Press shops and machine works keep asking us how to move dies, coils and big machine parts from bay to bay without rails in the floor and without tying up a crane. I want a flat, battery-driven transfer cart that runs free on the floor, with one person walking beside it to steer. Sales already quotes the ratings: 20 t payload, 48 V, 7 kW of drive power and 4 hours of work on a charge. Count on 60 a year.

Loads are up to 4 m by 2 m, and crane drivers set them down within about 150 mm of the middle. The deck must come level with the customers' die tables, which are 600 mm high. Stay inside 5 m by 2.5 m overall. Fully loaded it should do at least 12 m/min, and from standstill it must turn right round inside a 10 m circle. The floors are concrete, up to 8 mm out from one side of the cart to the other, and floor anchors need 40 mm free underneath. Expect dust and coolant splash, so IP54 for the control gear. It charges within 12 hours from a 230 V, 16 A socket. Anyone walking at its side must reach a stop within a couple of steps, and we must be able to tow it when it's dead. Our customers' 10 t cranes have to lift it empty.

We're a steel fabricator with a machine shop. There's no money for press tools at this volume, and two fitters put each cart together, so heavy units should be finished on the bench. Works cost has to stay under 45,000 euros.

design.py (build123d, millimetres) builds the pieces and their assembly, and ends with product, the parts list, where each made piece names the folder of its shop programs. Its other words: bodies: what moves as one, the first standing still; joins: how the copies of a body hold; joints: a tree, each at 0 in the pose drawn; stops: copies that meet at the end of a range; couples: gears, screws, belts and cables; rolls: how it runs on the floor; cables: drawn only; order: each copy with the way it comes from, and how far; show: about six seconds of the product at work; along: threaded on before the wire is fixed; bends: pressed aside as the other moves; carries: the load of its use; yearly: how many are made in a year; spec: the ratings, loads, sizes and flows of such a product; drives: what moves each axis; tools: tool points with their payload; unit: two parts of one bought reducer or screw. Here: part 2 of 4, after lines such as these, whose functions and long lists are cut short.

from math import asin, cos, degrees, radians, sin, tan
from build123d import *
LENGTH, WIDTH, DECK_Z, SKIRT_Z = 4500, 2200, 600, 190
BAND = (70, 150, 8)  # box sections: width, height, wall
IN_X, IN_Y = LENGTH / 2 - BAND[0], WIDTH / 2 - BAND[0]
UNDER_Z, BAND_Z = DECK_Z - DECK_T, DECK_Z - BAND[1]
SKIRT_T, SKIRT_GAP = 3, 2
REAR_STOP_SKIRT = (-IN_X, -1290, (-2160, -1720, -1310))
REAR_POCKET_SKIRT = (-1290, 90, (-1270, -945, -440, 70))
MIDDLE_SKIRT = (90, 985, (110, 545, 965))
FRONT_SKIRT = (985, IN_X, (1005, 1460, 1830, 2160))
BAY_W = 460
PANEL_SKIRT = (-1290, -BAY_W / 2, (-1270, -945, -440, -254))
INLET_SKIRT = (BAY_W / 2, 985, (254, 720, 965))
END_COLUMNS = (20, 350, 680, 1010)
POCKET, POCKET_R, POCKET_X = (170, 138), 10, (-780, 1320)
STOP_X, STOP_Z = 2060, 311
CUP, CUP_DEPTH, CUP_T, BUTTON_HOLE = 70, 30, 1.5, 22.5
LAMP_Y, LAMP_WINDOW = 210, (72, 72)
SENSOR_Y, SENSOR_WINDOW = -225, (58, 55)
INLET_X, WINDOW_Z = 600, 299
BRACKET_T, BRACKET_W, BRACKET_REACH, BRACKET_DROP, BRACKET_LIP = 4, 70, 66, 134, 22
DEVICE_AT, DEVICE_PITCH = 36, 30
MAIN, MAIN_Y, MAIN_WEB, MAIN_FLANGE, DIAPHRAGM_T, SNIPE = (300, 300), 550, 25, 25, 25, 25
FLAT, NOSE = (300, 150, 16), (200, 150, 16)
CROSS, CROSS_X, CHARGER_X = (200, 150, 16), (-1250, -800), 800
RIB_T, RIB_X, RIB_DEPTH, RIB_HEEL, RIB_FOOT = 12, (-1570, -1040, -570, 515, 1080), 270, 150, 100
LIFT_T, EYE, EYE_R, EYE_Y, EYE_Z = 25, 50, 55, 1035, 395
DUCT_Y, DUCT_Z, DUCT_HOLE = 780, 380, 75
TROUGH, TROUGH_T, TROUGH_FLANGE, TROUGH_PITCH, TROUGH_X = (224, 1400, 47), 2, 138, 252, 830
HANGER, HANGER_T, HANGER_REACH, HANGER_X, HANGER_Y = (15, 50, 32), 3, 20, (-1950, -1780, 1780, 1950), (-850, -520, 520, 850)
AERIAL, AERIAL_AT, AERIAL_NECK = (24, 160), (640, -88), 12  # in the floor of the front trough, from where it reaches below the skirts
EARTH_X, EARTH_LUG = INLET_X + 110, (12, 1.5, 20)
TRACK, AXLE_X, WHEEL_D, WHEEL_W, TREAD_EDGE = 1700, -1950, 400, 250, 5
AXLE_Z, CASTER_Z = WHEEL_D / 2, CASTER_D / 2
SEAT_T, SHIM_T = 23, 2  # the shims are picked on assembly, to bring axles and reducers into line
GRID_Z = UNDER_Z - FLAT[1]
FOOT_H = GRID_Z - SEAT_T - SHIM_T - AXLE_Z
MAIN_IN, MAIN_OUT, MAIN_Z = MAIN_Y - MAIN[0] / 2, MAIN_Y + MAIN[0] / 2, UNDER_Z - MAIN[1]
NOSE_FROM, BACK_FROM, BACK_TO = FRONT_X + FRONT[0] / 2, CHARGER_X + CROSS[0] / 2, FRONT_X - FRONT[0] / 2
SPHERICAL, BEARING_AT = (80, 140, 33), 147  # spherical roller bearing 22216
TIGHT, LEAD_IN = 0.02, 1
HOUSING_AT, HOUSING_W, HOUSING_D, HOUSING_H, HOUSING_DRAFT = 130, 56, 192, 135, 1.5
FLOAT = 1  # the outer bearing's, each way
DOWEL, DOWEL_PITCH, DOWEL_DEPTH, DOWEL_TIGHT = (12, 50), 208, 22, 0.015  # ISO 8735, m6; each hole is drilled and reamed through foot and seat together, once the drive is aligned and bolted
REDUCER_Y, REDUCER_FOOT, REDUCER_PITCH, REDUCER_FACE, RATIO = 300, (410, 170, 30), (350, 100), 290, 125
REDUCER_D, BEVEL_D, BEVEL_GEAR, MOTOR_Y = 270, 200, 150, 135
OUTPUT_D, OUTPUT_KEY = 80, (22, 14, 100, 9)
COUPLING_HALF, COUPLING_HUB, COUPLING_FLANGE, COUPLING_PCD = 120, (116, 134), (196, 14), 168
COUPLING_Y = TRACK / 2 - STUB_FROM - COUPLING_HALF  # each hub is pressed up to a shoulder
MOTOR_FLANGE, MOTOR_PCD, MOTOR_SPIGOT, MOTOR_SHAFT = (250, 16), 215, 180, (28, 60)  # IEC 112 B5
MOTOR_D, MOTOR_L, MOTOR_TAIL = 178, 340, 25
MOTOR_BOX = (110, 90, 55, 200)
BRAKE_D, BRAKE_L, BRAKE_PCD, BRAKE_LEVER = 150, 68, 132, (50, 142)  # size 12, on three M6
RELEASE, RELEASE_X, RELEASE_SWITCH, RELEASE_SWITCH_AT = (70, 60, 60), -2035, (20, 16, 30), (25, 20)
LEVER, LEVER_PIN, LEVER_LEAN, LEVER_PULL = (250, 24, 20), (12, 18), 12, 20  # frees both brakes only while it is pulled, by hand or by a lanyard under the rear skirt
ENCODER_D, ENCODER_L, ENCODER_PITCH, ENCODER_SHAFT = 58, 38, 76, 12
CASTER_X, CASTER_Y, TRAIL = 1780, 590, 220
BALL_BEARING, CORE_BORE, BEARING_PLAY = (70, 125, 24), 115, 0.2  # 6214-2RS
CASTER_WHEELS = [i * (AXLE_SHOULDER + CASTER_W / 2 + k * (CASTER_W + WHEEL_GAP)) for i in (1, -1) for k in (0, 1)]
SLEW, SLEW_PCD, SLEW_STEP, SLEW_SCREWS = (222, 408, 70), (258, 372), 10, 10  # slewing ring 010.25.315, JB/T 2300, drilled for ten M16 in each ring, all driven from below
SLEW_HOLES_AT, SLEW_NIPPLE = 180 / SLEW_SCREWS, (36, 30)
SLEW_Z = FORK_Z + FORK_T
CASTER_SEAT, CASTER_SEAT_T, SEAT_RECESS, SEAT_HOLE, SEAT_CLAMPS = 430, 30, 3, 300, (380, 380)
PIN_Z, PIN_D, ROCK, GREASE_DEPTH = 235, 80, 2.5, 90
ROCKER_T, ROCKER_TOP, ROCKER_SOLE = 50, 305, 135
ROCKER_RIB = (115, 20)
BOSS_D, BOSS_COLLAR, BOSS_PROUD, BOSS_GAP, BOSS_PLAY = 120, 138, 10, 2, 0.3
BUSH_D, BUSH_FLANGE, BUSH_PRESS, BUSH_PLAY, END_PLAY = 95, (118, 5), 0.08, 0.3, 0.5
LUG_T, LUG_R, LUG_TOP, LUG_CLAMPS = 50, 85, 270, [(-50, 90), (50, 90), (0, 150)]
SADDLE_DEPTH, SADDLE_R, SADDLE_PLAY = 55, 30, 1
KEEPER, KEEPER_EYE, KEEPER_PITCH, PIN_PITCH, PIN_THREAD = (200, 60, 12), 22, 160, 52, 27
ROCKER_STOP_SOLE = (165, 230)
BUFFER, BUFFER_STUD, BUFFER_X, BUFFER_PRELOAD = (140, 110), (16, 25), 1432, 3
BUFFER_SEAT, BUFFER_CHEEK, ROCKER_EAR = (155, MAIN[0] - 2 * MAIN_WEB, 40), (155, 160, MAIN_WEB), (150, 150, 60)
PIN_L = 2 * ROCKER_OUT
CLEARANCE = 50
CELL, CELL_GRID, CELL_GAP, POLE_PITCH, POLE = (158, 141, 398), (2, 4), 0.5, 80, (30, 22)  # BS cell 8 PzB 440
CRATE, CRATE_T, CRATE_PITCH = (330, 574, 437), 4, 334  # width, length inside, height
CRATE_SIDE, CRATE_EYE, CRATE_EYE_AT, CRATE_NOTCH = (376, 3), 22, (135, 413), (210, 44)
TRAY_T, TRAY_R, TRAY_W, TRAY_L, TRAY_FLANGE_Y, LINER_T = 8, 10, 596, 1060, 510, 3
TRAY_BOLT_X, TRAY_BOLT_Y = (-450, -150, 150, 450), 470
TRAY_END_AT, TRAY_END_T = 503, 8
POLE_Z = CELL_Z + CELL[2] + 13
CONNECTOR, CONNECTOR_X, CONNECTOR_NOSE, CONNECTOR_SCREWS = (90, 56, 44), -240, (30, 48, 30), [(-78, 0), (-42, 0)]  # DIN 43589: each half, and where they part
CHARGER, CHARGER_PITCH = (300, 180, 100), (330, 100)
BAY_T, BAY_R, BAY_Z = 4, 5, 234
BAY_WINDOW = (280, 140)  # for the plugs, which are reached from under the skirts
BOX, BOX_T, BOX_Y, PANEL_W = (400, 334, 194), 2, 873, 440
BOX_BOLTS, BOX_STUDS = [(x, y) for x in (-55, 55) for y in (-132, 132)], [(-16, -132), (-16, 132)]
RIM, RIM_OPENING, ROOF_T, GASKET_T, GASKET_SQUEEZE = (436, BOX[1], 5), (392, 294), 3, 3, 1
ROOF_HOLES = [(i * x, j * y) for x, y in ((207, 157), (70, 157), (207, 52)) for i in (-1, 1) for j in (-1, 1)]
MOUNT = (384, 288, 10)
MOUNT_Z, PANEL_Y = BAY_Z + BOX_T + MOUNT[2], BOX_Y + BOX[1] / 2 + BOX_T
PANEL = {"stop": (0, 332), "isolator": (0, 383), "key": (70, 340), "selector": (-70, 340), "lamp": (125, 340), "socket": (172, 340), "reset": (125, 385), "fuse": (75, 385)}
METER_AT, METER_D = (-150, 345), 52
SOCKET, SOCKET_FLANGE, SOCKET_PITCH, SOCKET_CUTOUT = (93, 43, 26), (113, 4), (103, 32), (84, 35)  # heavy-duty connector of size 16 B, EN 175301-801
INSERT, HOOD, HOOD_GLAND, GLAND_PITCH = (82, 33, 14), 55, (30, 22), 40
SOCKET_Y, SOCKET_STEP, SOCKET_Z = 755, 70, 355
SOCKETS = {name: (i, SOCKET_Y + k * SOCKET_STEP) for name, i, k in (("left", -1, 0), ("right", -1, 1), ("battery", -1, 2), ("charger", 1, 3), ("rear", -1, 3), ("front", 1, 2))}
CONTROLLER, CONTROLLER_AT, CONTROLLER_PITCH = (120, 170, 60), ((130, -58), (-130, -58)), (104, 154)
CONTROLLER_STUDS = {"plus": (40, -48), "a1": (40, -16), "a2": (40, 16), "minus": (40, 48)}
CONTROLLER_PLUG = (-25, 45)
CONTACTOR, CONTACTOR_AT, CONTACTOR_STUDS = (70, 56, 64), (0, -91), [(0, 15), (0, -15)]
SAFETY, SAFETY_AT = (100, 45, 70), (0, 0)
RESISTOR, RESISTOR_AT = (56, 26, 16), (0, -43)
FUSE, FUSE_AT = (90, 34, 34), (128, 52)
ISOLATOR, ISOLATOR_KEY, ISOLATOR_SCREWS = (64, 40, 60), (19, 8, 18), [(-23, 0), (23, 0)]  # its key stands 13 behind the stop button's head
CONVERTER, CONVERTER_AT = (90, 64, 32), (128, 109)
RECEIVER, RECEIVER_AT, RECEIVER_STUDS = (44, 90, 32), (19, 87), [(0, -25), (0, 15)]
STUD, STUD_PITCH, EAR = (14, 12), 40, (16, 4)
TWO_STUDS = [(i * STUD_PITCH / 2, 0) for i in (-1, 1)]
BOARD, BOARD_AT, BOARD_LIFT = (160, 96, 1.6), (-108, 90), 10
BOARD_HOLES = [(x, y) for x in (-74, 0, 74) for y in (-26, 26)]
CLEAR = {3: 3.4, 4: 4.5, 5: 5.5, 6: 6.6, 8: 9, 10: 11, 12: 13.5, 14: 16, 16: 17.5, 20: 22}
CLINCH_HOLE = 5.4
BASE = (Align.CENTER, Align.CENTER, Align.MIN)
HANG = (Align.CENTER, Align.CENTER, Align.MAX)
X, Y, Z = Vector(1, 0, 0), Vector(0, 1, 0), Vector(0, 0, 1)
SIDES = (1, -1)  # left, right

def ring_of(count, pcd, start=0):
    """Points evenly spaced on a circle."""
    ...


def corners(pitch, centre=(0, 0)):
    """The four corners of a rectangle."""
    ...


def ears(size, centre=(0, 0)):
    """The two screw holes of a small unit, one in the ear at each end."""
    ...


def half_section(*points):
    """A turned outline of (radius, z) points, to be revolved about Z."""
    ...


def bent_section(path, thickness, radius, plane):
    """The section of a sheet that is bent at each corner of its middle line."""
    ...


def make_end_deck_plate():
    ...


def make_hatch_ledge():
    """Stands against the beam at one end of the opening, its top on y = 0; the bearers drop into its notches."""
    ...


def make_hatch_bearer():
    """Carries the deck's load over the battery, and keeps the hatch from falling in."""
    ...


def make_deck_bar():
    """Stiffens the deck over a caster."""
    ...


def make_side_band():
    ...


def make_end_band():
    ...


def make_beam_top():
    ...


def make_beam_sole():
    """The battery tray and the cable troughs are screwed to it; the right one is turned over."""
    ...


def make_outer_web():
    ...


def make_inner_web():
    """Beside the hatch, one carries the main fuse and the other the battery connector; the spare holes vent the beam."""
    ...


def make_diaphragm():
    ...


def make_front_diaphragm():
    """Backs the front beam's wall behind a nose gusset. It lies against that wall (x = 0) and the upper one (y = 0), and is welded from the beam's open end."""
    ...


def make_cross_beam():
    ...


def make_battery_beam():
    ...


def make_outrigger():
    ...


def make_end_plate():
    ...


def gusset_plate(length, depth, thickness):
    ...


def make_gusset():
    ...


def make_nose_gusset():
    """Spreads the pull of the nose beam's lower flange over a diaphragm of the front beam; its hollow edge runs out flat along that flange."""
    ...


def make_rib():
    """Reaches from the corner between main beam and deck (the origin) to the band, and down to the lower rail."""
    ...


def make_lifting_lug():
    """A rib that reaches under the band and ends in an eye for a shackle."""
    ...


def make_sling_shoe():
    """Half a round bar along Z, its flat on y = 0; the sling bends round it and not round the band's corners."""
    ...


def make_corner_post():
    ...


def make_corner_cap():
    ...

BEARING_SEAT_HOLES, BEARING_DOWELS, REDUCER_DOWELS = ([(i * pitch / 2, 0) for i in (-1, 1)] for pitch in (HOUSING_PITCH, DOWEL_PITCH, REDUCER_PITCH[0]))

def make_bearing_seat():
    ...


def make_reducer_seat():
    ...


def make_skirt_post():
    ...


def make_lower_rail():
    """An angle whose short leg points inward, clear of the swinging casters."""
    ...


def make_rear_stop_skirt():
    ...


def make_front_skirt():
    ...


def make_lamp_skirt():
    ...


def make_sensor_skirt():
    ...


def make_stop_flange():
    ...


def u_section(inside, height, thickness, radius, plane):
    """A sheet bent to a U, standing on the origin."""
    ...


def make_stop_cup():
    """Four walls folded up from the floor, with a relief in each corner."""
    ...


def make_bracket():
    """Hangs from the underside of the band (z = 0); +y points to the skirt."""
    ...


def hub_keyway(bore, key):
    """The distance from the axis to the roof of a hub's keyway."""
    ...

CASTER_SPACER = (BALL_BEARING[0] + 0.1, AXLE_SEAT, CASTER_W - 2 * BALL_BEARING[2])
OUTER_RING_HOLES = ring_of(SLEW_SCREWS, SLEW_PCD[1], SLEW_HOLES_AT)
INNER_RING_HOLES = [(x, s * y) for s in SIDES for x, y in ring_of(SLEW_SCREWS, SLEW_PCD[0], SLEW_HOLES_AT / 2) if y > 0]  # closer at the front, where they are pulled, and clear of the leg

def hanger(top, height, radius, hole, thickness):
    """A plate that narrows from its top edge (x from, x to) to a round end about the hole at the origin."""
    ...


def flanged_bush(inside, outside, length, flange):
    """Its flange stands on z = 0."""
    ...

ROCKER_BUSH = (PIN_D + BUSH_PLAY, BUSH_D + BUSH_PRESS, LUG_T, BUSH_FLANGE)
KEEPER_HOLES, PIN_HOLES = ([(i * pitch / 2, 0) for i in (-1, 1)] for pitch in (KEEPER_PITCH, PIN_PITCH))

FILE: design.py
def make_rocker_ear():
    """Stands out from the rear web, under a buffer."""
    with BuildPart() as block:
        Box(*ROCKER_EAR, align=(Align.MAX, Align.CENTER, Align.MAX))
    return block.part


def make_buffer_seat():
    """Lies in the corner between a main beam's end plate (x = 0) and the deck."""
    with BuildPart() as block:
        Box(*BUFFER_SEAT, align=(Align.MIN, Align.CENTER, Align.MIN))
        with Locations((BUFFER_X - NOSE_FROM, 0)):
            Hole(BUFFER_STUD[0] / 2)
    return block.part


def make_buffer_cheek():
    """Leads a buffer's force into a web of the main beam."""
    return gusset_plate(*BUFFER_CHEEK)


def make_rocker_boss():
    """Lies loose in the web's hole with its collar on the inner face, so that the mandrel lines it up."""
    bore, r, collar, top = (PIN_D + BOSS_PLAY) / 2, BOSS_D / 2, BOSS_COLLAR / 2, ROCKER_T + BOSS_PROUD
    with BuildPart() as boss:
        revolve(half_section((bore + LEAD_IN, 0), (r - LEAD_IN, 0), (r, LEAD_IN), (r, ROCKER_T), (collar, ROCKER_T), (collar, top), (bore + LEAD_IN, top), (bore, top - LEAD_IN), (bore, LEAD_IN)), Axis.Z)
    return boss.part


def make_rocker_lug():
    """Its saddle reaches round the nose beam's lower corners, so the load goes straight into the webs."""
    blank = hanger((-LUG_TOP / 2, LUG_TOP / 2), GRID_Z - PIN_Z + SADDLE_DEPTH, LUG_R, BUSH_D, LUG_T)
    with BuildPart() as lug:
        add(blank)
        with BuildSketch():
            with Locations((0, GRID_Z - PIN_Z)):
                RectangleRounded(NOSE[0] + SADDLE_PLAY, NOSE[1], SADDLE_R, align=(Align.CENTER, Align.MIN))
        extrude(amount=LUG_T, mode=Mode.SUBTRACT)
        with Locations(*LUG_CLAMPS):  # hold the lug on the mill
            Hole(CLEAR[8] / 2)
    return lug.part


def make_rocker_bush():
    return flanged_bush(*ROCKER_BUSH)


GREASE_AT = PIN_L / 2 - GREASE_DEPTH + 4


def make_rocker_pin():
    """The keeper is screwed to the end at -Z; grease goes in at each end and comes out in each bush."""
    with BuildPart() as pin:
        Cylinder(PIN_D / 2, PIN_L)
        chamfer(pin.edges().filter_by(GeomType.CIRCLE), 2 * LEAD_IN)
        with Locations(*[Plane((x, y, -PIN_L / 2), z_dir=-Z) for y, x in PIN_HOLES]):
            Hole(12 / 2, PIN_THREAD)
        for end in (1, -1):
            with Locations(Plane((0, 0, end * PIN_L / 2), z_dir=(0, 0, end))):
                Hole(10 / 2, 10)
                Hole(9 / 2, GREASE_DEPTH)
            with Locations(Plane((PIN_D / 2, 0, end * GREASE_AT), z_dir=X)):
                Hole(5 / 2, PIN_D / 2)
    return pin.part


def make_keeper():
    """Ties the pin to the rear web; the grease nipple stands in its eye."""
    with BuildPart() as plate:
        with BuildSketch():
            RectangleRounded(*KEEPER[:2], 6)
            Circle(KEEPER_EYE / 2, mode=Mode.SUBTRACT)
            with Locations(*KEEPER_HOLES, *PIN_HOLES):
                Circle(CLEAR[12] / 2, mode=Mode.SUBTRACT)
        extrude(amount=KEEPER[2])
    return plate.part


def make_rocker_stop():
    """Hangs in the corner between nose beam and deck (the origin); its sole lies flat on the web at the end of the swing."""
    sole = [(y - NOSE[0] / 2, PIN_Z + ROCKER_TOP / cos(radians(ROCK)) + y * tan(radians(ROCK)) - UNDER_Z) for y in ROCKER_STOP_SOLE]
    with BuildPart() as plate:
        with BuildSketch():
            Polygon((0, 0), (0, -90), (8, -90), (14, sole[0][1]), *sole, (sole[1][0], 0), align=None)
        extrude(amount=ROCKER_T)
    return plate.part


# ---------------------------------------------------------------- battery tray and control box

def hat_section(inside, height, flange, thickness, radius, plane):
    """A U with its rims folded outward, standing on the origin."""
    wall, top = (inside + thickness) / 2, height - thickness / 2
    return bent_section([(-flange, top), (-wall, top), (-wall, thickness / 2), (wall, thickness / 2), (wall, top), (flange, top)], thickness, radius, plane)


def make_battery_tray():
    with BuildPart() as tray:
        extrude(hat_section(TRAY_W, MAIN_Z - CLEARANCE, TRAY_FLANGE_Y, TRAY_T, TRAY_R, Plane.YZ), amount=TRAY_L / 2, both=True)
        with Locations(*[(x, s * TRAY_BOLT_Y) for x in TRAY_BOLT_X for s in SIDES]):
            Hole(CLEAR[16] / 2)
    return tray.part


def make_tray_liner():
    """The crates slide on it."""
    with BuildPart() as sheet:
        Box(2 * TRAY_END_AT - 2, TRAY_W - 2 * TRAY_R, LINER_T, align=BASE)
    return sheet.part


def crate_end(shift=0):
    """The two eyes for the hoist and the notch for the leads, which are cut out of an end wall."""
    with BuildSketch() as cuts:
        with Locations((0, CRATE[2] + shift)):
            RectangleRounded(CRATE_NOTCH[0], 2 * CRATE_NOTCH[1], 10)
        with Locations(*[(i * CRATE_EYE_AT[0], CRATE_EYE_AT[1] + shift) for i in (-1, 1)]):
            Circle(CRATE_EYE / 2)
    return cuts.sketch


def make_crate():
    """Floor and end walls, for eight cells."""
    with BuildPart() as crate:
        extrude(u_section(*CRATE[1:], CRATE_T, CRATE_T, Plane.YZ), amount=CRATE[0] / 2, both=True)
        extrude(Plane.XZ * crate_end(), amount=CRATE[1], both=True, mode=Mode.SUBTRACT)
    return crate.part


def make_crate_side():
    with BuildPart() as wall:
        with BuildSketch() as outline:
            Rectangle(CRATE[1], CRATE_SIDE[0], align=(Align.CENTER, Align.MIN))
            fillet(outline.vertices(), CRATE_T + 1)
        extrude(amount=CRATE_SIDE[1])
    return wall.part


TROUGH_HOLES = corners((2 * MAIN_Y, TROUGH_PITCH))


def make_cable_trough():
    """Carries the cables across under both main beams."""
    width, length, height = TROUGH
    with BuildPart() as trough:
        extrude(hat_section(width, height, TROUGH_FLANGE, TROUGH_T, TROUGH_T, Plane.YZ), amount=length / 2, both=True)
        with Locations(*TROUGH_HOLES):
            Hole(CLEAR[6] / 2)
        with Locations(AERIAL_AT):  # a drain in the rear trough
            Hole(CLEAR[AERIAL_NECK] / 2)
    return trough.part


def make_tray_end():
    with BuildPart() as wall:
        with BuildSketch() as outline:
            Rectangle(TRAY_W, MAIN_Z - CLEARANCE - TRAY_T, align=(Align.CENTER, Align.MIN))
            chamfer(outline.vertices().group_by(Axis.Y)[0], TRAY_R)
        extrude(amount=TRAY_END_T)
    return wall.part


BAY_FROM, BAY_TO, BAY_WINDOW_Y = MAIN_OUT - BOX_Y, WIDTH / 2 - SKIRT_T - BOX_Y, SOCKET_Y + 1.5 * SOCKET_STEP - BOX_Y


def make_control_bay():
    """A U under the band, with its underside on z = 0 and the middle of the box at y = 0."""
    with BuildPart() as bay:
        extrude(u_section(BAY_W, BAND_Z - BAY_Z + BAY_T, BAY_T, BAY_R, Plane.XZ.offset(-BAY_TO)), amount=BAY_TO - BAY_FROM, dir=-Y)
        with Locations(*BOX_BOLTS):
            Hole(CLEAR[8] / 2)
        with BuildSketch(Plane.YZ):
            with Locations((BAY_WINDOW_Y, SOCKET_Z - BAY_Z + BAY_T)):
                RectangleRounded(*BAY_WINDOW, 15)
        extrude(amount=BAY_W, both=True, mode=Mode.SUBTRACT)
    return bay.part


def socket_holes():
    """The opening of one socket, and the holes of its four clinch nuts."""
    with BuildSketch() as holes:
        RectangleRounded(*SOCKET_CUTOUT, 2)
        with Locations(*corners(SOCKET_PITCH)):
            Circle(CLINCH_HOLE / 2)
    return holes.sketch


def make_control_box():
    """Floor and both sides."""
    holes = socket_holes()
    with BuildPart() as box:
        extrude(u_section(BOX[0] - 2 * BOX_T, BOX[2], BOX_T, BOX_T, Plane.XZ), amount=BOX[1] / 2, both=True)
        for points, d in ((BOX_BOLTS, CLEAR[8]), (BOX_STUDS, 5)):
            with Locations(*points):
                Hole(d / 2)
        for i, y in SOCKETS.values():
            extrude(Plane((i * BOX[0] / 2, y - BOX_Y, SOCKET_Z - BAY_Z), x_dir=Z, z_dir=i * X) * holes, amount=-BOX_T, mode=Mode.SUBTRACT)
    return box.part


def make_box_back():
    with BuildPart() as wall:
        with BuildSketch() as outline:
            Rectangle(BOX[0] - 2 * BOX_T, BOX[2] - BOX_T, align=(Align.CENTER, Align.MIN))
            fillet(outline.vertices().group_by(Axis.Y)[0], BOX_T)
        extrude(amount=BOX_T)
    return wall.part


def roof_layer(thickness, hole, opening=None):
    """A sheet with the outline and the screw holes of the box's top."""
    with BuildPart() as sheet:
        with BuildSketch():
            RectangleRounded(*RIM[:2], 4)
            if opening:
                RectangleRounded(*opening, 4, mode=Mode.SUBTRACT)
            with Locations(*ROOF_HOLES):
                Circle(hole / 2, mode=Mode.SUBTRACT)
        extrude(amount=thickness)
    return sheet.part


def make_box_rim():
    """Welded on the four walls, it gives the gasket one flat face."""
    return roof_layer(RIM[2], 5, RIM_OPENING)


def make_roof_gasket():
    """Closed-cell EPDM foam, at its free thickness."""
    return roof_layer(GASKET_T, CLEAR[5], RIM_OPENING)


def make_box_roof():
    return roof_layer(ROOF_T, CLEAR[5])


def make_control_panel():
    """The front wall of the box, seen from outside; its ends stand out as grips."""
    height = BOX[2] + RIM[2]
    with BuildPart() as panel:
        with BuildSketch():
            RectangleRounded(PANEL_W, height, 4, align=(Align.CENTER, Align.MIN))
            with Locations(*[(-x, z - BAY_Z) for x, z in PANEL.values()]):
                Circle(BUTTON_HOLE / 2, mode=Mode.SUBTRACT)
            with Locations((-METER_AT[0], METER_AT[1] - BAY_Z)):
                Circle((METER_D + 0.5) / 2, mode=Mode.SUBTRACT)
            with Locations(*[(x, PANEL["isolator"][1] - BAY_Z) for x, _ in ISOLATOR_SCREWS]):
                Circle(CLEAR[5] / 2, mode=Mode.SUBTRACT)
        extrude(amount=BOX_T)
    return panel.part


CONTROLLER_SCREWS = [p for at in CONTROLLER_AT for p in corners(CONTROLLER_PITCH, at)]
UNIT_SCREWS = [*ears(CONTACTOR, CONTACTOR_AT), *ears(SAFETY, SAFETY_AT), *ears(RESISTOR, RESISTOR_AT), *ears(FUSE, FUSE_AT), *ears(CONVERTER, CONVERTER_AT), *ears(RECEIVER, RECEIVER_AT)]
SPACERS = [(BOARD_AT[0] + x, BOARD_AT[1] + y) for x, y in BOARD_HOLES]
MOUNT_THREADS = {8: BOX_BOLTS, 5: CONTROLLER_SCREWS + UNIT_SCREWS, 3: SPACERS}


def make_mounting_plate():
    """Carries the switchgear and leads the controllers' heat into the bay."""
    with BuildPart() as plate:
        with BuildSketch():
            RectangleRounded(*MOUNT[:2], 6)
        extrude(amount=MOUNT[2])
        for thread, points in MOUNT_THREADS.items():
            with Locations(*points):
                Hole(thread / 2)
        with Locations(*BOX_STUDS):
            Hole(CLEAR[5] / 2)
    return plate.part


def make_relay_board():
    with BuildPart() as board:
        with BuildSketch():
            Rectangle(*BOARD[:2])
            with Locations(*BOARD_HOLES):
                Circle(3.2 / 2, mode=Mode.SUBTRACT)
        extrude(amount=BOARD[2])
    return board.part


# ---------------------------------------------------------------- bought parts

def make_cap_screw(d, length):
    """ISO 4762."""
    head, key = {3: (5.5, 2.5), 4: (7, 3), 5: (8.5, 4), 6: (10, 5), 8: (13, 6), 10: (16, 8), 12: (18, 10), 14: (21, 12), 16: (24, 14), 20: (30, 17)}[d]
    with BuildPart() as screw:
        Cylinder(head / 2, d, align=BASE)
        Cylinder(d / 2, length, align=HANG)
        with BuildSketch(Plane.XY.offset(d)):
            RegularPolygon(key / 2, 6, major_radius=False)
        extrude(amount=-0.55 * d, mode=Mode.SUBTRACT)
    return screw.part


def make_button_screw(d, length):
    """ISO 7380."""
    head, height, key = {4: (7.6, 2.2, 2.5), 5: (9.5, 2.75, 3), 6: (10.5, 3.3, 4)}[d]
    with BuildPart() as screw:
        with BuildSketch(Plane.XZ):
            with BuildLine():
                Polyline((0.4 * d, height), (0, height), (0, -length), (d / 2, -length), (d / 2, 0), (head / 2, 0), (head / 2, 0.15 * height))
                RadiusArc((head / 2, 0.15 * height), (0.4 * d, height), -head / 2)
            make_face()
        revolve(axis=Axis.Z)
        with BuildSketch(Plane.XY.offset(height)):
            RegularPolygon(key / 2, 6, major_radius=False)
        extrude(amount=-0.6 * height, mode=Mode.SUBTRACT)
    return screw.part


def make_lock_nut(d):
    """ISO 7040."""
    flats, hexagon, height = {4: (7, 3.2, 5), 5: (8, 4.7, 6.2), 12: (18, 10.8, 14.4)}[d]
    with BuildPart() as nut:
        with BuildSketch():
            RegularPolygon(flats / 2, 6, major_radius=False)
        extrude(amount=hexagon)
        Cylinder(0.47 * flats, height, align=BASE)
        Hole(d / 2)
    return nut.part


def make_thin_nut(d, flats):
    """ISO 4035."""
    with BuildPart() as nut:
        with BuildSketch():
            RegularPolygon(flats / 2, 6, major_radius=False)
        extrude(amount=d / 2)
        Hole(d / 2)
    return nut.part


def make_ring(bore, outside, width):
    with BuildPart() as ring:
        Cylinder(outside / 2, width, align=BASE)
        Hole(bore / 2)
    return ring.part


def make_clinch_nut():
    with BuildPart() as nut:
        Cylinder(7.9 / 2, 2, align=BASE)
        Cylinder(CLINCH_HOLE / 2, 0.9, align=HANG)
        Hole(4 / 2)
    return nut.part


def make_clinch_stud():
    with BuildPart() as stud:
        Cylinder(5 / 2, 20, align=BASE)
        chamfer(stud.edges().sort_by(Axis.Z)[-1], 0.6)
    return stud.part


def make_shaft_nut(thread, outside, width):
    """Four slots for a hook spanner; the face at z = 0 is narrowed to bear on an inner ring."""
    with BuildPart() as nut:
        revolve(half_section((thread / 2, 0), (outside / 2 - 5, 0), (outside / 2, 3), (outside / 2, width), (thread / 2, width)), Axis.Z)
        with PolarLocations(outside / 2, 4):
            Box(7, 8, width, align=BASE, mode=Mode.SUBTRACT)
    return nut.part


def make_lip_seal(shaft, outside, width):
    lip, rim = shaft / 2, outside / 2
    with BuildPart() as seal:
        revolve(half_section((lip + 1, width), (rim, width), (rim, 0), (rim - 2, 0), (rim - 2, width - 2), (lip + 3, width - 2), (lip + 3, 2), (lip, 2), (lip, 4)), Axis.Z)
    return seal.part


def make_spherical_ring(outer):
    """Bearing 22216: the outer ring, or the inner ring with its two rows of rollers."""
    bore, outside, width = SPHERICAL
    race = outside / 2 - 7
    with BuildPart() as ring:
        if outer:
            revolve(half_section((outside / 2, 0), (outside / 2, width), (race - 2, width), (race, width / 2), (race - 2, 0)), Axis.Z)
        else:
            revolve(half_section((bore / 2, 0), (bore / 2 + 10, 0), (bore / 2 + 10, 2), (race - 1.8, 2), (race - 0.04, width / 2), (race - 1.8, width - 2), (bore / 2 + 10, width - 2), (bore / 2 + 10, width), (bore / 2, width)), Axis.Z)
    return ring.part


def make_ball_ring(outer):
    """Bearing 6214-2RS: the outer ring with its seals, or the inner ring with the balls drawn as a ridge."""
    bore, outside, width = BALL_BEARING
    land, middle = bore / 2 + 8, width / 2
    with BuildPart() as ring:
        if outer:
            revolve(half_section((outside / 2, 0), (outside / 2, width), (outside / 2 - 7, width), (outside / 2 - 7, width - 1), (land + 0.3, width - 1), (land + 0.3, width - 3), (outside / 2 - 5, middle),
                                 (land + 0.3, 3), (land + 0.3, 1), (outside / 2 - 7, 1), (outside / 2 - 7, 0)), Axis.Z)
        else:
            revolve(half_section((bore / 2, 0), (land, 0), (land, 3.06), (outside / 2 - 5.1, middle), (land, width - 3.06), (land, width), (bore / 2, width)), Axis.Z)
    return ring.part


def make_dowel():
    """The thread at z = 0 takes a puller."""
    with BuildPart() as pin:
        Cylinder((DOWEL[0] + DOWEL_TIGHT) / 2, DOWEL[1], align=BASE)
        chamfer(pin.edges().filter_by(GeomType.CIRCLE), DOWEL[0] / 10)
        Cylinder(6 / 2, 12, align=BASE, mode=Mode.SUBTRACT)
    return pin.part


def make_buffer():
    """Hangs from its stud, at its free length."""
    with BuildPart() as buffer:
        Cylinder(BUFFER[0] / 2, BUFFER[1], align=HANG)
        fillet(buffer.edges().group_by(Axis.Z)[0], 8)
        Cylinder(BUFFER_STUD[0] / 2, BUFFER_STUD[1], align=BASE)
    return buffer.part


SLEW_PORT = Rot(0, 0, SLEW_NIPPLE[0]) * Plane((SLEW[1] / 2, 0, SLEW_NIPPLE[1]), z_dir=X).location


def make_slewing_ring(outer):
    """The inner ring stands on z = 0 and is tapped; the outer one has clearance holes and a grease port. The balls are drawn as a ridge of the inner ring."""
    bore, outside, height = SLEW
    race, middle = (bore + outside) / 4, height / 2
    with BuildPart() as ring:
        if outer:
            revolve(half_section((race + 1, SLEW_STEP), (outside / 2, SLEW_STEP), (outside / 2, height), (race + 1, height), (race + 1, middle + 9), (race + 10, middle), (race + 1, middle - 9)), Axis.Z)
            with Locations(*OUTER_RING_HOLES):
                Hole(CLEAR[16] / 2)
            with Locations(SLEW_PORT):
                Hole(10 / 2, 10)
        else:
            revolve(half_section((bore / 2, 0), (race - 1, 0), (race - 1, middle - 10.95), (race + 9.95, middle), (race - 1, middle + 10.95), (race - 1, height - SLEW_STEP), (bore / 2, height - SLEW_STEP)), Axis.Z)
            with Locations(*INNER_RING_HOLES):
                Hole(16 / 2)
    return ring.part


def make_key(width, height, length, _depth):
    """Lies along Z with its sole on x = 0."""
    with BuildPart() as key:
        with BuildSketch(Plane.YZ):
            SlotOverall(length, width, rotation=90)
        extrude(amount=height)
    return key.part


def make_grease_nipple():
    with BuildPart() as nipple:
        revolve(half_section((0, -6), (5, -6), (5, 0), (2.2, 0), (2.2, 7.5), (3.25, 9.5), (2, 12), (0, 12)), Axis.Z)
        with BuildSketch():
            RegularPolygon(11 / 2, 6, major_radius=False)
        extrude(amount=4)
    return nipple.part


def make_coupling_half(bore, key):
    """Hub, toothed sleeve and flange of one half, the flange's face on z = 0."""
    with BuildPart() as half:
        Cylinder(COUPLING_FLANGE[0] / 2, COUPLING_FLANGE[1], align=BASE)
        Cylinder(COUPLING_HUB[1] / 2, 70, align=BASE)
        Cylinder(COUPLING_HUB[0] / 2, COUPLING_HALF, align=BASE)
        Hole(bore / 2)
        Box(hub_keyway(bore, key), key[0], COUPLING_HALF, align=(Align.MIN, Align.CENTER, Align.MIN), mode=Mode.SUBTRACT)
        with Locations(*ring_of(6, COUPLING_PCD, 30)):
            Hole(12.2 / 2)
    return half.part


BARREL_FROM, BARREL_TO = (REDUCER_Y - MOTOR_Y + i * REDUCER_FOOT[1] / 2 for i in (-1, 1))  # from the motor's axis
OUTPUT_AT = COUPLING_Y - COUPLING_HALF - MOTOR_Y


def make_reducer_case(s):
    """The bevel stage about the origin, its flange toward +X; the planetary stages and the foot, which is on top, lie toward side s."""
    with BuildPart() as case:
        with BuildSketch(Plane.XZ.offset(-s * (BARREL_FROM + BARREL_TO) / 2)):
            Circle(REDUCER_D / 2)
            Rectangle(REDUCER_D - 50, FOOT_H, align=(Align.CENTER, Align.MIN))
        extrude(amount=REDUCER_FOOT[1] / 2, both=True)
        with Locations((0, s * (REDUCER_Y - MOTOR_Y), FOOT_H)):
            Box(*REDUCER_FOOT, align=HANG)
            with Locations(*corners(REDUCER_PITCH)):
                Hole(CLEAR[20] / 2, REDUCER_FOOT[2])
            with Locations(*REDUCER_DOWELS):
                Hole(DOWEL[0] / 2, REDUCER_FOOT[2])
        Cylinder(BEVEL_D / 2, 2 * BARREL_FROM, rotation=(90, 0, 0))
        with Locations(Plane.YZ.offset(REDUCER_FACE)):
            Cylinder(70, REDUCER_FACE, align=HANG)
            Cylinder(MOTOR_FLANGE[0] / 2, 22, align=HANG)
            Hole(MOTOR_SPIGOT / 2, 5)
            Hole(70 / 2, 20)
            Hole(50.1 / 2, REDUCER_FACE)
            with Locations(*ring_of(4, MOTOR_PCD, 45)):
                Hole(12 / 2, 22)
        with Locations(Plane.YZ.offset(REDUCER_FACE - 90)):
            Hole(70 / 2, REDUCER_FACE - 90)
        with Locations(Plane((0, s * BARREL_TO, 0), z_dir=s * Y)):
            Hole((OUTPUT_D + 10.1) / 2, BARREL_TO)
        with Locations(Plane((0, s * (BARREL_TO - 50), 0), z_dir=s * Y)):
            Hole(REDUCER_D / 2 - 25, BARREL_TO - 70 - BARREL_FROM)
        Cylinder(BEVEL_GEAR / 2 + 8, 90, rotation=(90, 0, 0), mode=Mode.SUBTRACT)
    return case.part

def make_reducer_output():
    """Output shaft along Z with its key; the planet carriers and the bevel wheel are drawn as discs on it"""
    r, journal, carrier, near, far, end = OUTPUT_D / 2, OUTPUT_D / 2 + 5, REDUCER_D / 2 - 35, BARREL_FROM + 20.2, BARREL_TO - 50.2, OUTPUT_AT + COUPLING_HALF - 3
    with BuildPart() as shaft:
        revolve(half_section((0, -20), (BEVEL_GEAR / 2, -20), (BEVEL_GEAR / 2, 20), (journal, 20), (journal, near), (carrier, near), (carrier, far), (journal, far), (journal, OUTPUT_AT), (r, OUTPUT_AT), (r, end), (0, end)), Axis.Z)
        with Locations((r - OUTPUT_KEY[3], 0, OUTPUT_AT + COUPLING_HALF / 2)):
            add(make_key(*OUTPUT_KEY))
    return shaft.part


def lever_arm(*leans):
    """The release lever's outline in the YZ plane, at each of these angles."""
    with BuildSketch(Plane.YZ) as arm:
        for lean in leans:
            with Locations(Location((0, LEVER_PIN[1]), 90 - lean) * Pos(LEVER[0] / 2, 0)):
                SlotCenterToCenter(*LEVER[:2])
    return arm.sketch


def make_release_base():
    """Lies on z = 0. It holds the lever's return spring, both its stops, and a switch that opens as soon as the lever leaves its rest."""
    swing = lever_arm(LEVER_LEAN, LEVER_LEAN + LEVER_PULL)
    with BuildPart() as base:
        add(make_unit(RELEASE, ()))
        with Locations((RELEASE_SWITCH_AT[0], -RELEASE[1] / 2, RELEASE_SWITCH_AT[1])):
            Box(*RELEASE_SWITCH, align=(Align.CENTER, Align.MAX, Align.CENTER))
        extrude(swing, amount=LEVER[2] / 2 + 0.2, both=True, mode=Mode.SUBTRACT)
        with Locations(Plane((0, 0, LEVER_PIN[1]), z_dir=X)):
            Cylinder(LEVER[1] / 2 + 1, LEVER[2] + 0.4, mode=Mode.SUBTRACT)
            Hole((LEVER_PIN[0] + 0.1) / 2)
    return base.part


def make_release_lever():
    """Has no latch; it is pulled toward +Y, and its eye takes the lanyard."""
    arm = lever_arm(LEVER_LEAN)
    with BuildPart() as lever:
        extrude(arm, amount=LEVER[2] / 2, both=True)
        with Locations(Plane((0, 0, LEVER_PIN[1]), x_dir=Z.rotate(Axis.X, -LEVER_LEAN), z_dir=X)):
            Cylinder(LEVER_PIN[0] / 2, RELEASE[0])
            with Locations((LEVER[0], 0)):
                Hole(10 / 2)
    return lever.part


def make_reducer_input():
    """Hollow input shaft and pinion, from the flange's face (z = 0) inward."""
    tip = BEVEL_GEAR / 2 + 0.3 - REDUCER_FACE
    with BuildPart() as shaft:
        revolve(half_section((0, tip), (16, tip), (30, tip + 30), (30, -90.2), (25, -90.2), (25, -19.9), (33, -19.9), (33, -6), (MOTOR_SHAFT[0] / 2, -6), (MOTOR_SHAFT[0] / 2, -MOTOR_SHAFT[1] - 2), (0, -MOTOR_SHAFT[1] - 2)), Axis.Z)
        Box(MOTOR_SHAFT[0] / 2 + 3.3, 8, MOTOR_SHAFT[1], align=(Align.MIN, Align.CENTER, Align.MAX), mode=Mode.SUBTRACT)
    return shaft.part


def make_motor_stator():
    """Flange on z = 0, terminal box toward +Y."""
    with BuildPart() as motor:
        Cylinder(MOTOR_FLANGE[0] / 2, MOTOR_FLANGE[1], align=BASE)
        Cylinder(MOTOR_SPIGOT / 2, 4, align=HANG)
        Cylinder(MOTOR_D / 2, MOTOR_L, align=BASE)
        with Locations((0, MOTOR_D / 2 + MOTOR_BOX[2], MOTOR_BOX[3])):
            Box(MOTOR_BOX[1], MOTOR_BOX[2] + 15, MOTOR_BOX[0], align=(Align.CENTER, Align.MAX, Align.CENTER))
        with Locations(*[(x, MOTOR_D / 2 + MOTOR_BOX[2] / 2, MOTOR_BOX[3] + MOTOR_BOX[0] / 2) for x in (-20, 20)]):
            Cylinder(11, 16, align=BASE)
        with Locations((0, 0, 30)):
            Cylinder(61, MOTOR_L - 60, align=BASE, mode=Mode.SUBTRACT)
        Hole(30.1 / 2)
        with Locations(*ring_of(4, MOTOR_PCD, 45)):
            Hole(CLEAR[12] / 2)
        with Locations(*[(x, y, MOTOR_L) for x, y in ring_of(3, BRAKE_PCD, 30)]):
            Hole(6 / 2, 18)
    return motor.part


def make_motor_rotor():
    """Shaft, armature and commutator, with the keys for reducer and brake."""
    nose, tail, end = MOTOR_SHAFT[0] / 2, MOTOR_TAIL / 2, MOTOR_L + BRAKE_L + ENCODER_L - 8
    with BuildPart() as rotor:
        revolve(half_section((0, -MOTOR_SHAFT[1]), (nose, -MOTOR_SHAFT[1]), (nose, -6), (15, -6), (15, 30.2), (22, 30.2), (22, 50), (60, 50), (60, 230), (40, 240), (40, 295), (22, 295), (22, MOTOR_L - 30.2),
                             (15, MOTOR_L - 30.2), (15, MOTOR_L + 2), (tail, MOTOR_L + 2), (tail, MOTOR_L + 30), (ENCODER_SHAFT / 2, MOTOR_L + 30), (ENCODER_SHAFT / 2, end), (0, end)), Axis.Z)
        with Locations((nose - 4, 0, -32)):
            add(make_key(8, 7, 45, 4))
        with Locations((tail - 4, 0, MOTOR_L + 16)):
            add(make_key(8, 7, 22, 4))
    return rotor.part


def make_brake_magnet():
    """Cover plate on z = 0, then the room for the disc, the sprung pressure plate and the coil housing with its release lever."""
    with BuildPart() as brake:
        revolve(half_section((30, 0), (BRAKE_D / 2, 0), (BRAKE_D / 2, 8), (30, 8)), Axis.Z)
        revolve(half_section((30, 20.4), (BRAKE_D / 2, 20.4), (BRAKE_D / 2, 29), (BRAKE_D / 2 - 4, 29), (BRAKE_D / 2 - 4, 30), (BRAKE_D / 2, 30), (BRAKE_D / 2, BRAKE_L), (22, BRAKE_L), (22, 30), (30, 30)), Axis.Z)
        with Locations((0, BRAKE_D / 2 - 3, BRAKE_LEVER[0])):
            Cylinder(5, BRAKE_LEVER[1] - BRAKE_D / 2 + 3, rotation=(-90, 0, 0), align=BASE)
        with Locations(*ring_of(3, BRAKE_PCD, 30)):
            Cylinder(6, 21, align=BASE)
            Hole(CLEAR[6] / 2)
        with Locations(*[(i * ENCODER_PITCH / 2, 0, BRAKE_L) for i in (-1, 1)]):
            Hole(4 / 2, 10)
    return brake.part


def make_brake_disc():
    with BuildPart() as disc:
        revolve(half_section((MOTOR_TAIL / 2, 2), (24, 2), (24, 8.2), (57, 8.2), (57, 20.2), (24, 20.2), (24, 28), (MOTOR_TAIL / 2, 28)), Axis.Z)
        Box(MOTOR_TAIL / 2 + 3.3, 8, 30, align=(Align.MIN, Align.CENTER, Align.MIN), mode=Mode.SUBTRACT)
    return disc.part


def make_encoder_body():
    with BuildPart() as encoder:
        with BuildSketch():
            SlotOverall(ENCODER_PITCH + 14, 20)
        extrude(amount=2)
        Cylinder(ENCODER_D / 2, ENCODER_L, align=BASE)
        Cylinder(20.1 / 2, ENCODER_L - 4, align=BASE, mode=Mode.SUBTRACT)
        with Locations((0, 0, 17.8)):
            Cylinder(24, 2.4, align=BASE, mode=Mode.SUBTRACT)
        with GridLocations(ENCODER_PITCH, 0, 2, 1):
            Hole(CLEAR[4] / 2)
    return encoder.part


def make_encoder_disc():
    with BuildPart() as disc:
        Cylinder(20 / 2, ENCODER_L - 6, align=BASE)
        with Locations((0, 0, 18)):
            Cylinder(23, 2, align=BASE)
        Hole(ENCODER_SHAFT / 2)
    return disc.part


def make_cell():
    """Each pole lies under the insulating cap of its link."""
    with BuildPart() as cell:
        Box(*CELL, align=BASE)
        fillet(cell.edges().filter_by(Axis.Z), 5)
        with Locations(*[(0, i * POLE_PITCH / 2, CELL[2]) for i in (-1, 1)]):
            Cylinder(POLE[0] / 2, POLE[1], align=BASE)
        with Locations((0, 0, CELL[2])):
            Cylinder(15, 8, align=BASE)
    return cell.part


def make_battery_connector():
    """The fixed half, with both screws; its mouth is on x = 0."""
    with BuildPart() as connector:
        Box(*CONNECTOR, align=(Align.MAX, Align.CENTER, Align.MIN))
        fillet(connector.edges().filter_by(Axis.X), 4)
        with Locations((0, 0, CONNECTOR[2] / 2)):
            Box(*CONNECTOR_NOSE, align=(Align.MAX, Align.CENTER, Align.CENTER), mode=Mode.SUBTRACT)
        with Locations(*CONNECTOR_SCREWS):
            Hole(CLEAR[6] / 2)
    return connector.part


def make_battery_plug():
    """The battery's half: only its sprung contacts hold it, and its handle pulls it out toward +X."""
    with BuildPart() as plug:
        Box(*CONNECTOR, align=(Align.MIN, Align.CENTER, Align.MIN))
        fillet(plug.edges().filter_by(Axis.X), 4)
        with Locations((0, 0, CONNECTOR[2] / 2)):
            Box(*CONNECTOR_NOSE, align=(Align.MAX, Align.CENTER, Align.CENTER))
        chamfer(plug.edges().group_by(Axis.X)[0], LEAD_IN)
        with BuildSketch(Plane.XZ):
            with Locations((CONNECTOR[0] / 2, CONNECTOR[2] + 12)):
                RectangleRounded(CONNECTOR[0] - 2, 44, 10)
                RectangleRounded(CONNECTOR[0] - 16, 30, 4, mode=Mode.SUBTRACT)
        extrude(amount=6, both=True)
    return plug.part


def make_box_socket():
    """Its gasketed flange lies on z = 0, with the insert's terminals behind it and a rib for the plug's clips along each side."""
    with BuildPart() as socket:
        for length, height in (SOCKET[::2], SOCKET_FLANGE):
            with BuildSketch():
                RectangleRounded(length, SOCKET[1], 3)
            extrude(amount=height)
        Box(*INSERT, align=HANG)
        with Locations((0, 0, SOCKET[2])):
            Box(SOCKET[0] / 2, SOCKET[1] + 2, 4, align=HANG)
            Box(INSERT[0] + 0.2, INSERT[1] + 0.2, INSERT[2] + 1, align=HANG, mode=Mode.SUBTRACT)
        with Locations(*corners(SOCKET_PITCH)):
            Hole(CLEAR[4] / 2)
    return socket.part


def make_box_plug():
    """The hood seals on the socket at z = 0; two spring clips lock it, and two glands seal and grip its cables."""
    side = SOCKET[1] / 2
    with BuildPart() as plug:
        with BuildSketch():
            RectangleRounded(*SOCKET[:2], 3)
        extrude(amount=HOOD)
        Box(*INSERT, align=HANG)
        chamfer(plug.edges().group_by(Axis.Z)[0], LEAD_IN)
        with Locations(*[(i * GLAND_PITCH / 2, 0, HOOD) for i in (-1, 1)]):
            Cylinder(HOOD_GLAND[0] / 2, HOOD_GLAND[1], align=BASE)
        with BuildSketch(Plane.YZ):
            Polygon(*[(side + y, z) for y, z in ((0, 35), (0, 30), (1.1, 30), (1.1, -4), (0.4, -4), (1.5, -7), (2.3, -7), (2.3, 35))], align=None)
            mirror(about=Plane.YZ)
        extrude(amount=SOCKET[0] / 6, both=True)
    return plug.part


def make_aerial():
    """Hangs under z = 0; its threaded neck takes the nut and the lead."""
    with BuildPart() as whip:
        revolve(half_section((0, 16), (AERIAL_NECK / 2, 16), (AERIAL_NECK / 2, 0), (AERIAL[0] / 2, 0), (AERIAL[0] / 2, -15), (6, -30), (4, -AERIAL[1]), (0, -AERIAL[1])), Axis.Z)
    return whip.part


def make_charger():
    """Its flange lies on z = 0; cooling fins on top."""
    with BuildPart() as charger:
        Box(CHARGER_PITCH[0] + 26, CHARGER[1], 4, align=BASE)
        Box(*CHARGER, align=BASE)
        with Locations((0, 0, CHARGER[2])):
            with GridLocations(0, 20, 1, 8):
                Box(CHARGER[0], 14, 25, align=HANG, mode=Mode.SUBTRACT)
        with Locations(*corners(CHARGER_PITCH)):
            Hole(CLEAR[8] / 2)
    return charger.part


def make_controller():
    with BuildPart() as unit:
        Box(*CONTROLLER[:2], EAR[1], align=BASE)
        Box(CONTROLLER[0], CONTROLLER[1] - 2 * EAR[0], CONTROLLER[2], align=BASE)
        with Locations(*[(x, y, CONTROLLER[2]) for x, y in CONTROLLER_STUDS.values()]):
            Cylinder(STUD[0] / 2, STUD[1], align=BASE)
        with Locations((*CONTROLLER_PLUG, CONTROLLER[2])):
            Box(40, 18, STUD[1], align=BASE)
        with Locations(*corners(CONTROLLER_PITCH)):
            Hole(CLEAR[5] / 2)
    return unit.part


def make_unit(size, studs=TWO_STUDS):
    """A small bought unit: a case with two ears, and terminals on top."""
    with BuildPart() as unit:
        with BuildSketch():
            RectangleRounded(*size[:2], 4)
        extrude(amount=size[2])
        Box(size[0] + 2 * EAR[0], 24, EAR[1], align=BASE)
        for x, y in studs:
            with Locations((x, y, size[2])):
                Cylinder(STUD[0] / 2, STUD[1], align=BASE)
        with Locations(*ears(size)):
            Hole(CLEAR[5] / 2)
    return unit.part


def make_board_spacer():
    with BuildPart() as spacer:
        with BuildSketch():
            RegularPolygon(5.5 / 2, 6, major_radius=False)
        extrude(amount=BOARD_LIFT)
        Cylinder(3 / 2, 6, align=HANG)
        with Locations((0, 0, BOARD_LIFT)):
            Hole(3 / 2, 7)
    return spacer.part


BARREL, BLOCK = (22, 14), (40, 30, 30)  # 22 mm panel devices, IEC 60947-5-1
DEVICE_L, PANEL_NUT = 42, (30, 8)
DEVICES = ("key", "selector", "lamp", "socket", "reset", "fuse")


def make_panel_device(outline, grip=None, length=DEVICE_L):
    """A 22 mm device: its turned outline over the panel (z = 0), a grip (length, width, height) and the threaded barrel, with the terminals at its end."""
    with BuildPart() as head:
        revolve(half_section((0, 0), *outline, (0, outline[-1][1])), Axis.Z)
        Cylinder(BARREL[0] / 2, length, align=HANG)
        if grip:
            with BuildSketch():
                SlotOverall(*grip[:2], rotation=90)
            extrude(amount=grip[2])
    return head.part


def make_stop_button():
    with BuildPart() as button:
        add(make_panel_device([(15, 0), (15, 8), (11, 9), (11, 18)], length=BARREL[1]))
        with Locations((0, 0, 18)):
            Cylinder(40 / 2, 13, align=BASE)
        fillet(button.edges().group_by(Axis.Z)[-1], 6)
    return button.part


def make_contact_block():
    """Screwed on to a stop button's barrel, behind the panel."""
    with BuildPart() as block:
        Box(*BLOCK, align=HANG)
        Hole(BARREL[0] / 2, BARREL[1] + 2)
    return block.part


def make_isolator():
    """Hangs behind the panel (z = 0) on its gasket; its collar and key reach through."""
    with BuildPart() as switch:
        Box(*ISOLATOR, align=HANG)
        fillet(switch.edges().filter_by(Axis.Z), 4)
        with Locations(*[(x, y, -ISOLATOR[2]) for x, y in TWO_STUDS]):
            Cylinder(STUD[0] / 2, STUD[1], align=HANG)
        with Locations(*ISOLATOR_SCREWS):
            Hole(5 / 2, 10)
        Cylinder(BARREL[0] / 2, 2 * BOX_T, align=BASE)
        with BuildSketch(Plane.XY.offset(BOX_T)):
            SlotOverall(*ISOLATOR_KEY[:2], rotation=90)
        extrude(amount=ISOLATOR_KEY[2])
    return switch.part


def make_voltmeter():
    with BuildPart() as meter:
        revolve(half_section((0, -40), (METER_D / 2, -40), (METER_D / 2, 0), (29, 0), (29, 4), (27, 6), (24, 6), (24, 4), (0, 4)), Axis.Z)
    return meter.part


LAMP_D, SENSOR_CASE, GLAND = 56, (50, 46, 36), (20, 18)
INLET, INLET_PINS = (29, 21, 20), ((-6.5, -4), (6.5, -4), (0, 4))  # IEC 60320 C20, for a C19 connector


def make_alarm_lamp():
    with BuildPart() as lamp:
        Cylinder(LAMP_D / 2, 12, align=BASE)
        Cylinder(LAMP_D / 2 - 3, 66, align=BASE)
        fillet(lamp.edges().group_by(Axis.Z)[-1], 14)
        with GridLocations(DEVICE_PITCH, 0, 2, 1):
            Cylinder(4 / 2, 10, align=BASE, mode=Mode.SUBTRACT)
    return lamp.part


def make_window_unit():
    """Obstacle sensor or charging inlet: a case that looks toward +Y."""
    with BuildPart() as unit:
        Box(*SENSOR_CASE, align=BASE)
        fillet(unit.edges().filter_by(Axis.Y), 3)
        with GridLocations(DEVICE_PITCH, 0, 2, 1):
            Cylinder(4 / 2, 7, align=BASE, mode=Mode.SUBTRACT)
    return unit.part


WINDOW_FACE = Plane((0, SENSOR_CASE[1] / 2, SENSOR_CASE[2] / 2), x_dir=-X, z_dir=Y)


def make_obstacle_sensor():
    with BuildPart() as sensor:
        add(make_window_unit())
        with Locations(WINDOW_FACE):
            with GridLocations(24, 0, 2, 1):
                Hole(18 / 2, 2)
    return sensor.part


def make_charging_inlet():
    with BuildPart() as inlet:
        add(make_window_unit())
        with BuildSketch(WINDOW_FACE):
            RectangleRounded(*INLET[:2], 4)
        extrude(amount=-INLET[2], mode=Mode.SUBTRACT)
        with BuildSketch(WINDOW_FACE.offset(-INLET[2])):
            with Locations(*INLET_PINS):
                Rectangle(5, 2)
        extrude(amount=INLET[2] - 3)
        with Locations(Plane((SENSOR_CASE[0] / 2, 0, SENSOR_CASE[2] / 2), z_dir=X)):
            Cylinder(GLAND[0] / 2, GLAND[1], align=BASE)
    return inlet.part


def make_earth_lug():
    """Lies under z = 0, its barrel toward -X."""
    width, thickness, length = EARTH_LUG
    with BuildPart() as lug:
        with BuildSketch():
            SlotCenterPoint((-width / 4, 0), (0, 0), width)
            Circle(CLEAR[6] / 2, mode=Mode.SUBTRACT)
        extrude(amount=-thickness)
        with Locations(Plane((-length, 0, -3), z_dir=X)):
            Cylinder(2.8, length / 2, align=BASE)
    return lug.part


def make_cable_hanger():
    """A loop for cables along X, beside a foot that is screwed up against z = 0."""
    length, width, height = HANGER
    with BuildPart() as loop:
        with BuildSketch(Plane.YZ.offset(HANGER_REACH)):
            with Locations((0, -height / 2)):
                RectangleRounded(width, height, 2 * HANGER_T)
                RectangleRounded(width - 2 * HANGER_T, height - 2 * HANGER_T, HANGER_T, mode=Mode.SUBTRACT)
        extrude(amount=length / 2, both=True)
        with BuildSketch():
            SlotCenterPoint((HANGER_REACH / 3, 0), (0, 0), 18)
            Circle(CLEAR[6] / 2, mode=Mode.SUBTRACT)
        extrude(amount=-HANGER_T)
    return loop.part


def make_grommet(wall):
    """A rubber bush with its flange on z = 0, and a lip that snaps out behind the wall."""
    r = DUCT_HOLE / 2
    with BuildPart() as bush:
        revolve(half_section((r - 4, 3), (r + 5, 3), (r + 5, 0), (r, 0), (r, -wall), (r + 1.5, -wall), (r - 1.5, -wall - 4), (r - 4, -wall - 4)), Axis.Z)
    return bush.part


# ---------------------------------------------------------------- where the copies are

def at(origin, z=Z, x=None):
    """The place whose Z and X axes point these ways."""
    return Plane(origin, x_dir=x or (Y if abs(Vector(z).X) > 0.9 else X), z_dir=z).location


def spread(places, points, z=0, flip=False):
    """A copy at each point of each place's XY plane, z above it."""
    return [place * at((x, y, z), -Z if flip else Z) for place in places for x, y in points]


def across(x, y, z):
    """A beam that lies across the cart."""
    return at((x, y, z), Z, Y)


def on_side(s, x, z, out=0):
    """On the outer face of a long side, Z pointing out and Y up."""
    return at((x, s * (WIDTH / 2 + out), z), s * Y, -s * X)


def side_skirt(s):
    return at((0, s * (WIDTH - SKIRT_T) / 2 + SKIRT_T / 2, SKIRT_Z), -Y)


def upright(s, x, thickness):
    """A rib on one side."""
    return at((x - s * thickness / 2, s * MAIN_OUT, UNDER_Z), s * X, s * Y)


ENDS = [Rot(0, 0, 0), Rot(0, 0, 180)]  # rear, front
CORNERS = [Pos(i * IN_X, j * IN_Y) * Rot(0, 0, turn) for i, j, turn in ((1, 1, 0), (-1, 1, 90), (-1, -1, 180), (1, -1, 270))]
SIDE_COLUMNS = {s: [x for panel in (REAR_STOP_SKIRT, *middle, FRONT_SKIRT) for x in panel[2]] for s, middle in ((1, (PANEL_SKIRT, INLET_SKIRT)), (-1, (REAR_POCKET_SKIRT, MIDDLE_SKIRT)))}
COLUMNS = [[on_side(s, x, SKIRT_Z) for x in SIDE_COLUMNS[s]] for s in SIDES]
COLUMNS += [[end * at((-LENGTH / 2, i * y, SKIRT_Z), -X, -Y) for i in (-1, 1) for y in END_COLUMNS] for end in ENDS]  # left, right, rear, front
END_SKIRTS = [end * at((-LENGTH / 2, 0, SKIRT_Z), X) for end in ENDS]
STOPS = [on_side(s, x, STOP_Z) for s in SIDES for x in (-STOP_X, STOP_X)]
LAMP_BRACKETS, SENSOR_BRACKETS = ([end * at((-IN_X, y, BAND_Z), Z, Y) for end in ENDS] for y in (LAMP_Y, SENSOR_Y))
BRACKETS = [*LAMP_BRACKETS, *SENSOR_BRACKETS, at((INLET_X, IN_Y, BAND_Z))]
SHELVES = [place * Pos(0, DEVICE_AT, -BRACKET_DROP) for place in BRACKETS]
RIB_DUCTS, LUG_DUCTS = ([at((x + t / 2, s * DUCT_Y, DUCT_Z), X) for s in SIDES for x in xs] for xs, t in ((RIB_X, RIB_T), (POCKET_X, LIFT_T)))
SIDE_BANDS = [end * Pos(0, IN_Y + BAND[0] / 2, BAND_Z) for end in ENDS]
END_BANDS = [end * across(-IN_X - BAND[0] / 2, 0, BAND_Z) for end in ENDS]
HANGERS = [*spread(SIDE_BANDS, [(x, 0) for x in HANGER_X]), *spread(END_BANDS, [(x, 0) for x in HANGER_Y])]
EARTH = SIDE_BANDS[0] * Pos(EARTH_X, 0)
TROUGHS = [across(i * TROUGH_X, 0, MAIN_Z - TROUGH[2]) for i in (-1, 1)]
AERIAL_PLACE = TROUGHS[1] * Pos(AERIAL_AT)
WEB_Z = MAIN_Z + MAIN[1] / 2

AXLES = [at((AXLE_X, s * TRACK / 2, AXLE_Z), s * Y, Z) for s in SIDES]
BEARING_SIDES = [at((AXLE_X, s * TRACK / 2, AXLE_Z), way * s * Y, -way * s * X) for s in SIDES for way in (1, -1)]  # outer and inner of the left wheel, then of the right
HOUSINGS = [place * Pos(0, 0, HOUSING_AT - shift) for place, shift in zip(BEARING_SIDES, (FLOAT, 0) * 2)]
COVERS = [at((place * Pos(0, 0, HOUSING_W)).position, Plane(place).z_dir, -X) for place in HOUSINGS]  # their nipples point to the rear
BEARING_SEATS = [Pos((place * Pos(0, HOUSING_H + SHIM_T, HOUSING_W / 2)).position) for place in HOUSINGS]
REDUCER_SEATS = [Pos(AXLE_X, s * REDUCER_Y, GRID_Z - SEAT_T) for s in SIDES]
RELEASE_PLACE = at((RELEASE_X, 0, GRID_Z), -Z, -Y)
COUPLINGS = [at((AXLE_X, s * COUPLING_Y, AXLE_Z), s * Y, Z) for s in SIDES]
MOTORS = [at((AXLE_X + REDUCER_FACE, s * MOTOR_Y, AXLE_Z), X) for s in SIDES]
BRAKES = [place * Pos(0, 0, MOTOR_L) for place in MOTORS]
ENCODERS = [place * Pos(0, 0, BRAKE_L) for place in BRAKES]

SWIVELS = [Pos(CASTER_X, s * CASTER_Y) for s in SIDES]
CASTERS = [place * at((-TRAIL, 0, CASTER_Z), Y) for place in SWIVELS]
CASTER_SIDES = [place * at((-TRAIL, 0, CASTER_Z), way * Y) for place in SWIVELS for way in (1, -1)]
SWAY_SIDES = [place * at((-TRAIL, 0, CASTER_Z), way * X) for place in SWIVELS for way in (-1, 1)]  # rear and front of each leg
HUBS = [place * Pos(0, 0, y) for place in CASTERS for y in CASTER_WHEELS]
HUB_SIDES = [place * at((0, 0, way * CASTER_SPACER[2] / 2), way * Z) for place in HUBS for way in (1, -1)]
CASTER_SEAT_Z = SLEW_Z + SLEW[2] - SEAT_RECESS + CASTER_SEAT_T
ROCKER_RIB_Z, BUFFER_Z = PIN_Z + ROCKER_SOLE + 3 + ROCKER_RIB[0] / 2, UNDER_Z - BUFFER_SEAT[2]
PIVOT = Vector(CASTER_X, 0, PIN_Z)
PIVOT_SIDES = [at(PIVOT, i * X, i * Y) for i in (-1, 1)]  # rear, front

CRATE_X = (-CRATE_PITCH, 0, CRATE_PITCH)
COLUMN_X, ROW_Y = ([(k - (count - 1) / 2) * (size + CELL_GAP) for k in range(count)] for count, size in zip(CELL_GRID, CELL))
CELL_AT = [(crate + x, y) for crate in CRATE_X for x in COLUMN_X for y in ROW_Y]
MAIN_FUSE, CONNECTOR_PLACE = at((0, -MAIN_IN, POLE_Z), Y), at((CONNECTOR_X, MAIN_IN, POLE_Z), -Y)
CHARGER_PLACE = at((CHARGER_X, 0, GRID_Z), -Z, Y)
MOUNT_TOP = Pos(0, BOX_Y, MOUNT_Z)
ON_PANEL = {name: at((x, PANEL_Y, z), Y, -X) for name, (x, z) in {**PANEL, "meter": METER_AT}.items()}
BEHIND = Pos(0, 0, -BOX_T)
PANEL_PLACE = at((0, PANEL_Y - BOX_T, BAY_Z), Y, -X)
RIM_PLACE = Pos(0, BOX_Y, BAY_Z + BOX[2])
ROOF_PLACE = RIM_PLACE * Pos(0, 0, RIM[2] + GASKET_T - GASKET_SQUEEZE)
ON_BOX = {name: at((i * BOX[0] / 2, y, SOCKET_Z), i * X, Z) for name, (i, y) in SOCKETS.items()}
POWER_SOCKETS, SIGNAL_SOCKETS = list(ON_BOX.values())[:4], list(ON_BOX.values())[4:]

if __name__ == "__main__":
    end_deck_plate, side_band, end_band, cross_beam, outrigger = make_end_deck_plate(), make_side_band(), make_end_band(), make_cross_beam(), make_outrigger()
    end_plate, gusset, rib, lifting_lug, corner_post, corner_cap = make_end_plate(), make_gusset(), make_rib(), make_lifting_lug(), make_corner_post(), make_corner_cap()
    bearing_seat, reducer_seat, skirt_post, lower_rail, sling_shoe = make_bearing_seat(), make_reducer_seat(), make_skirt_post(), make_lower_rail(), make_sling_shoe()
    rear_stop_skirt, front_skirt, lamp_skirt, sensor_skirt = make_rear_stop_skirt(), make_front_skirt(), make_lamp_skirt(), make_sensor_skirt()
    stop_flange, stop_cup, stop_button, contact_block, bracket = make_stop_flange(), make_stop_cup(), make_stop_button(), make_contact_block(), make_bracket()
    beam_top, beam_sole, outer_web, inner_web, diaphragm = make_beam_top(), make_beam_sole(), make_outer_web(), make_inner_web(), make_diaphragm()
    battery_beam, deck_bar, ledge, bearer, nose_gusset, front_diaphragm = make_battery_beam(), make_deck_bar(), make_hatch_ledge(), make_hatch_bearer(), make_nose_gusset(), make_front_diaphragm()
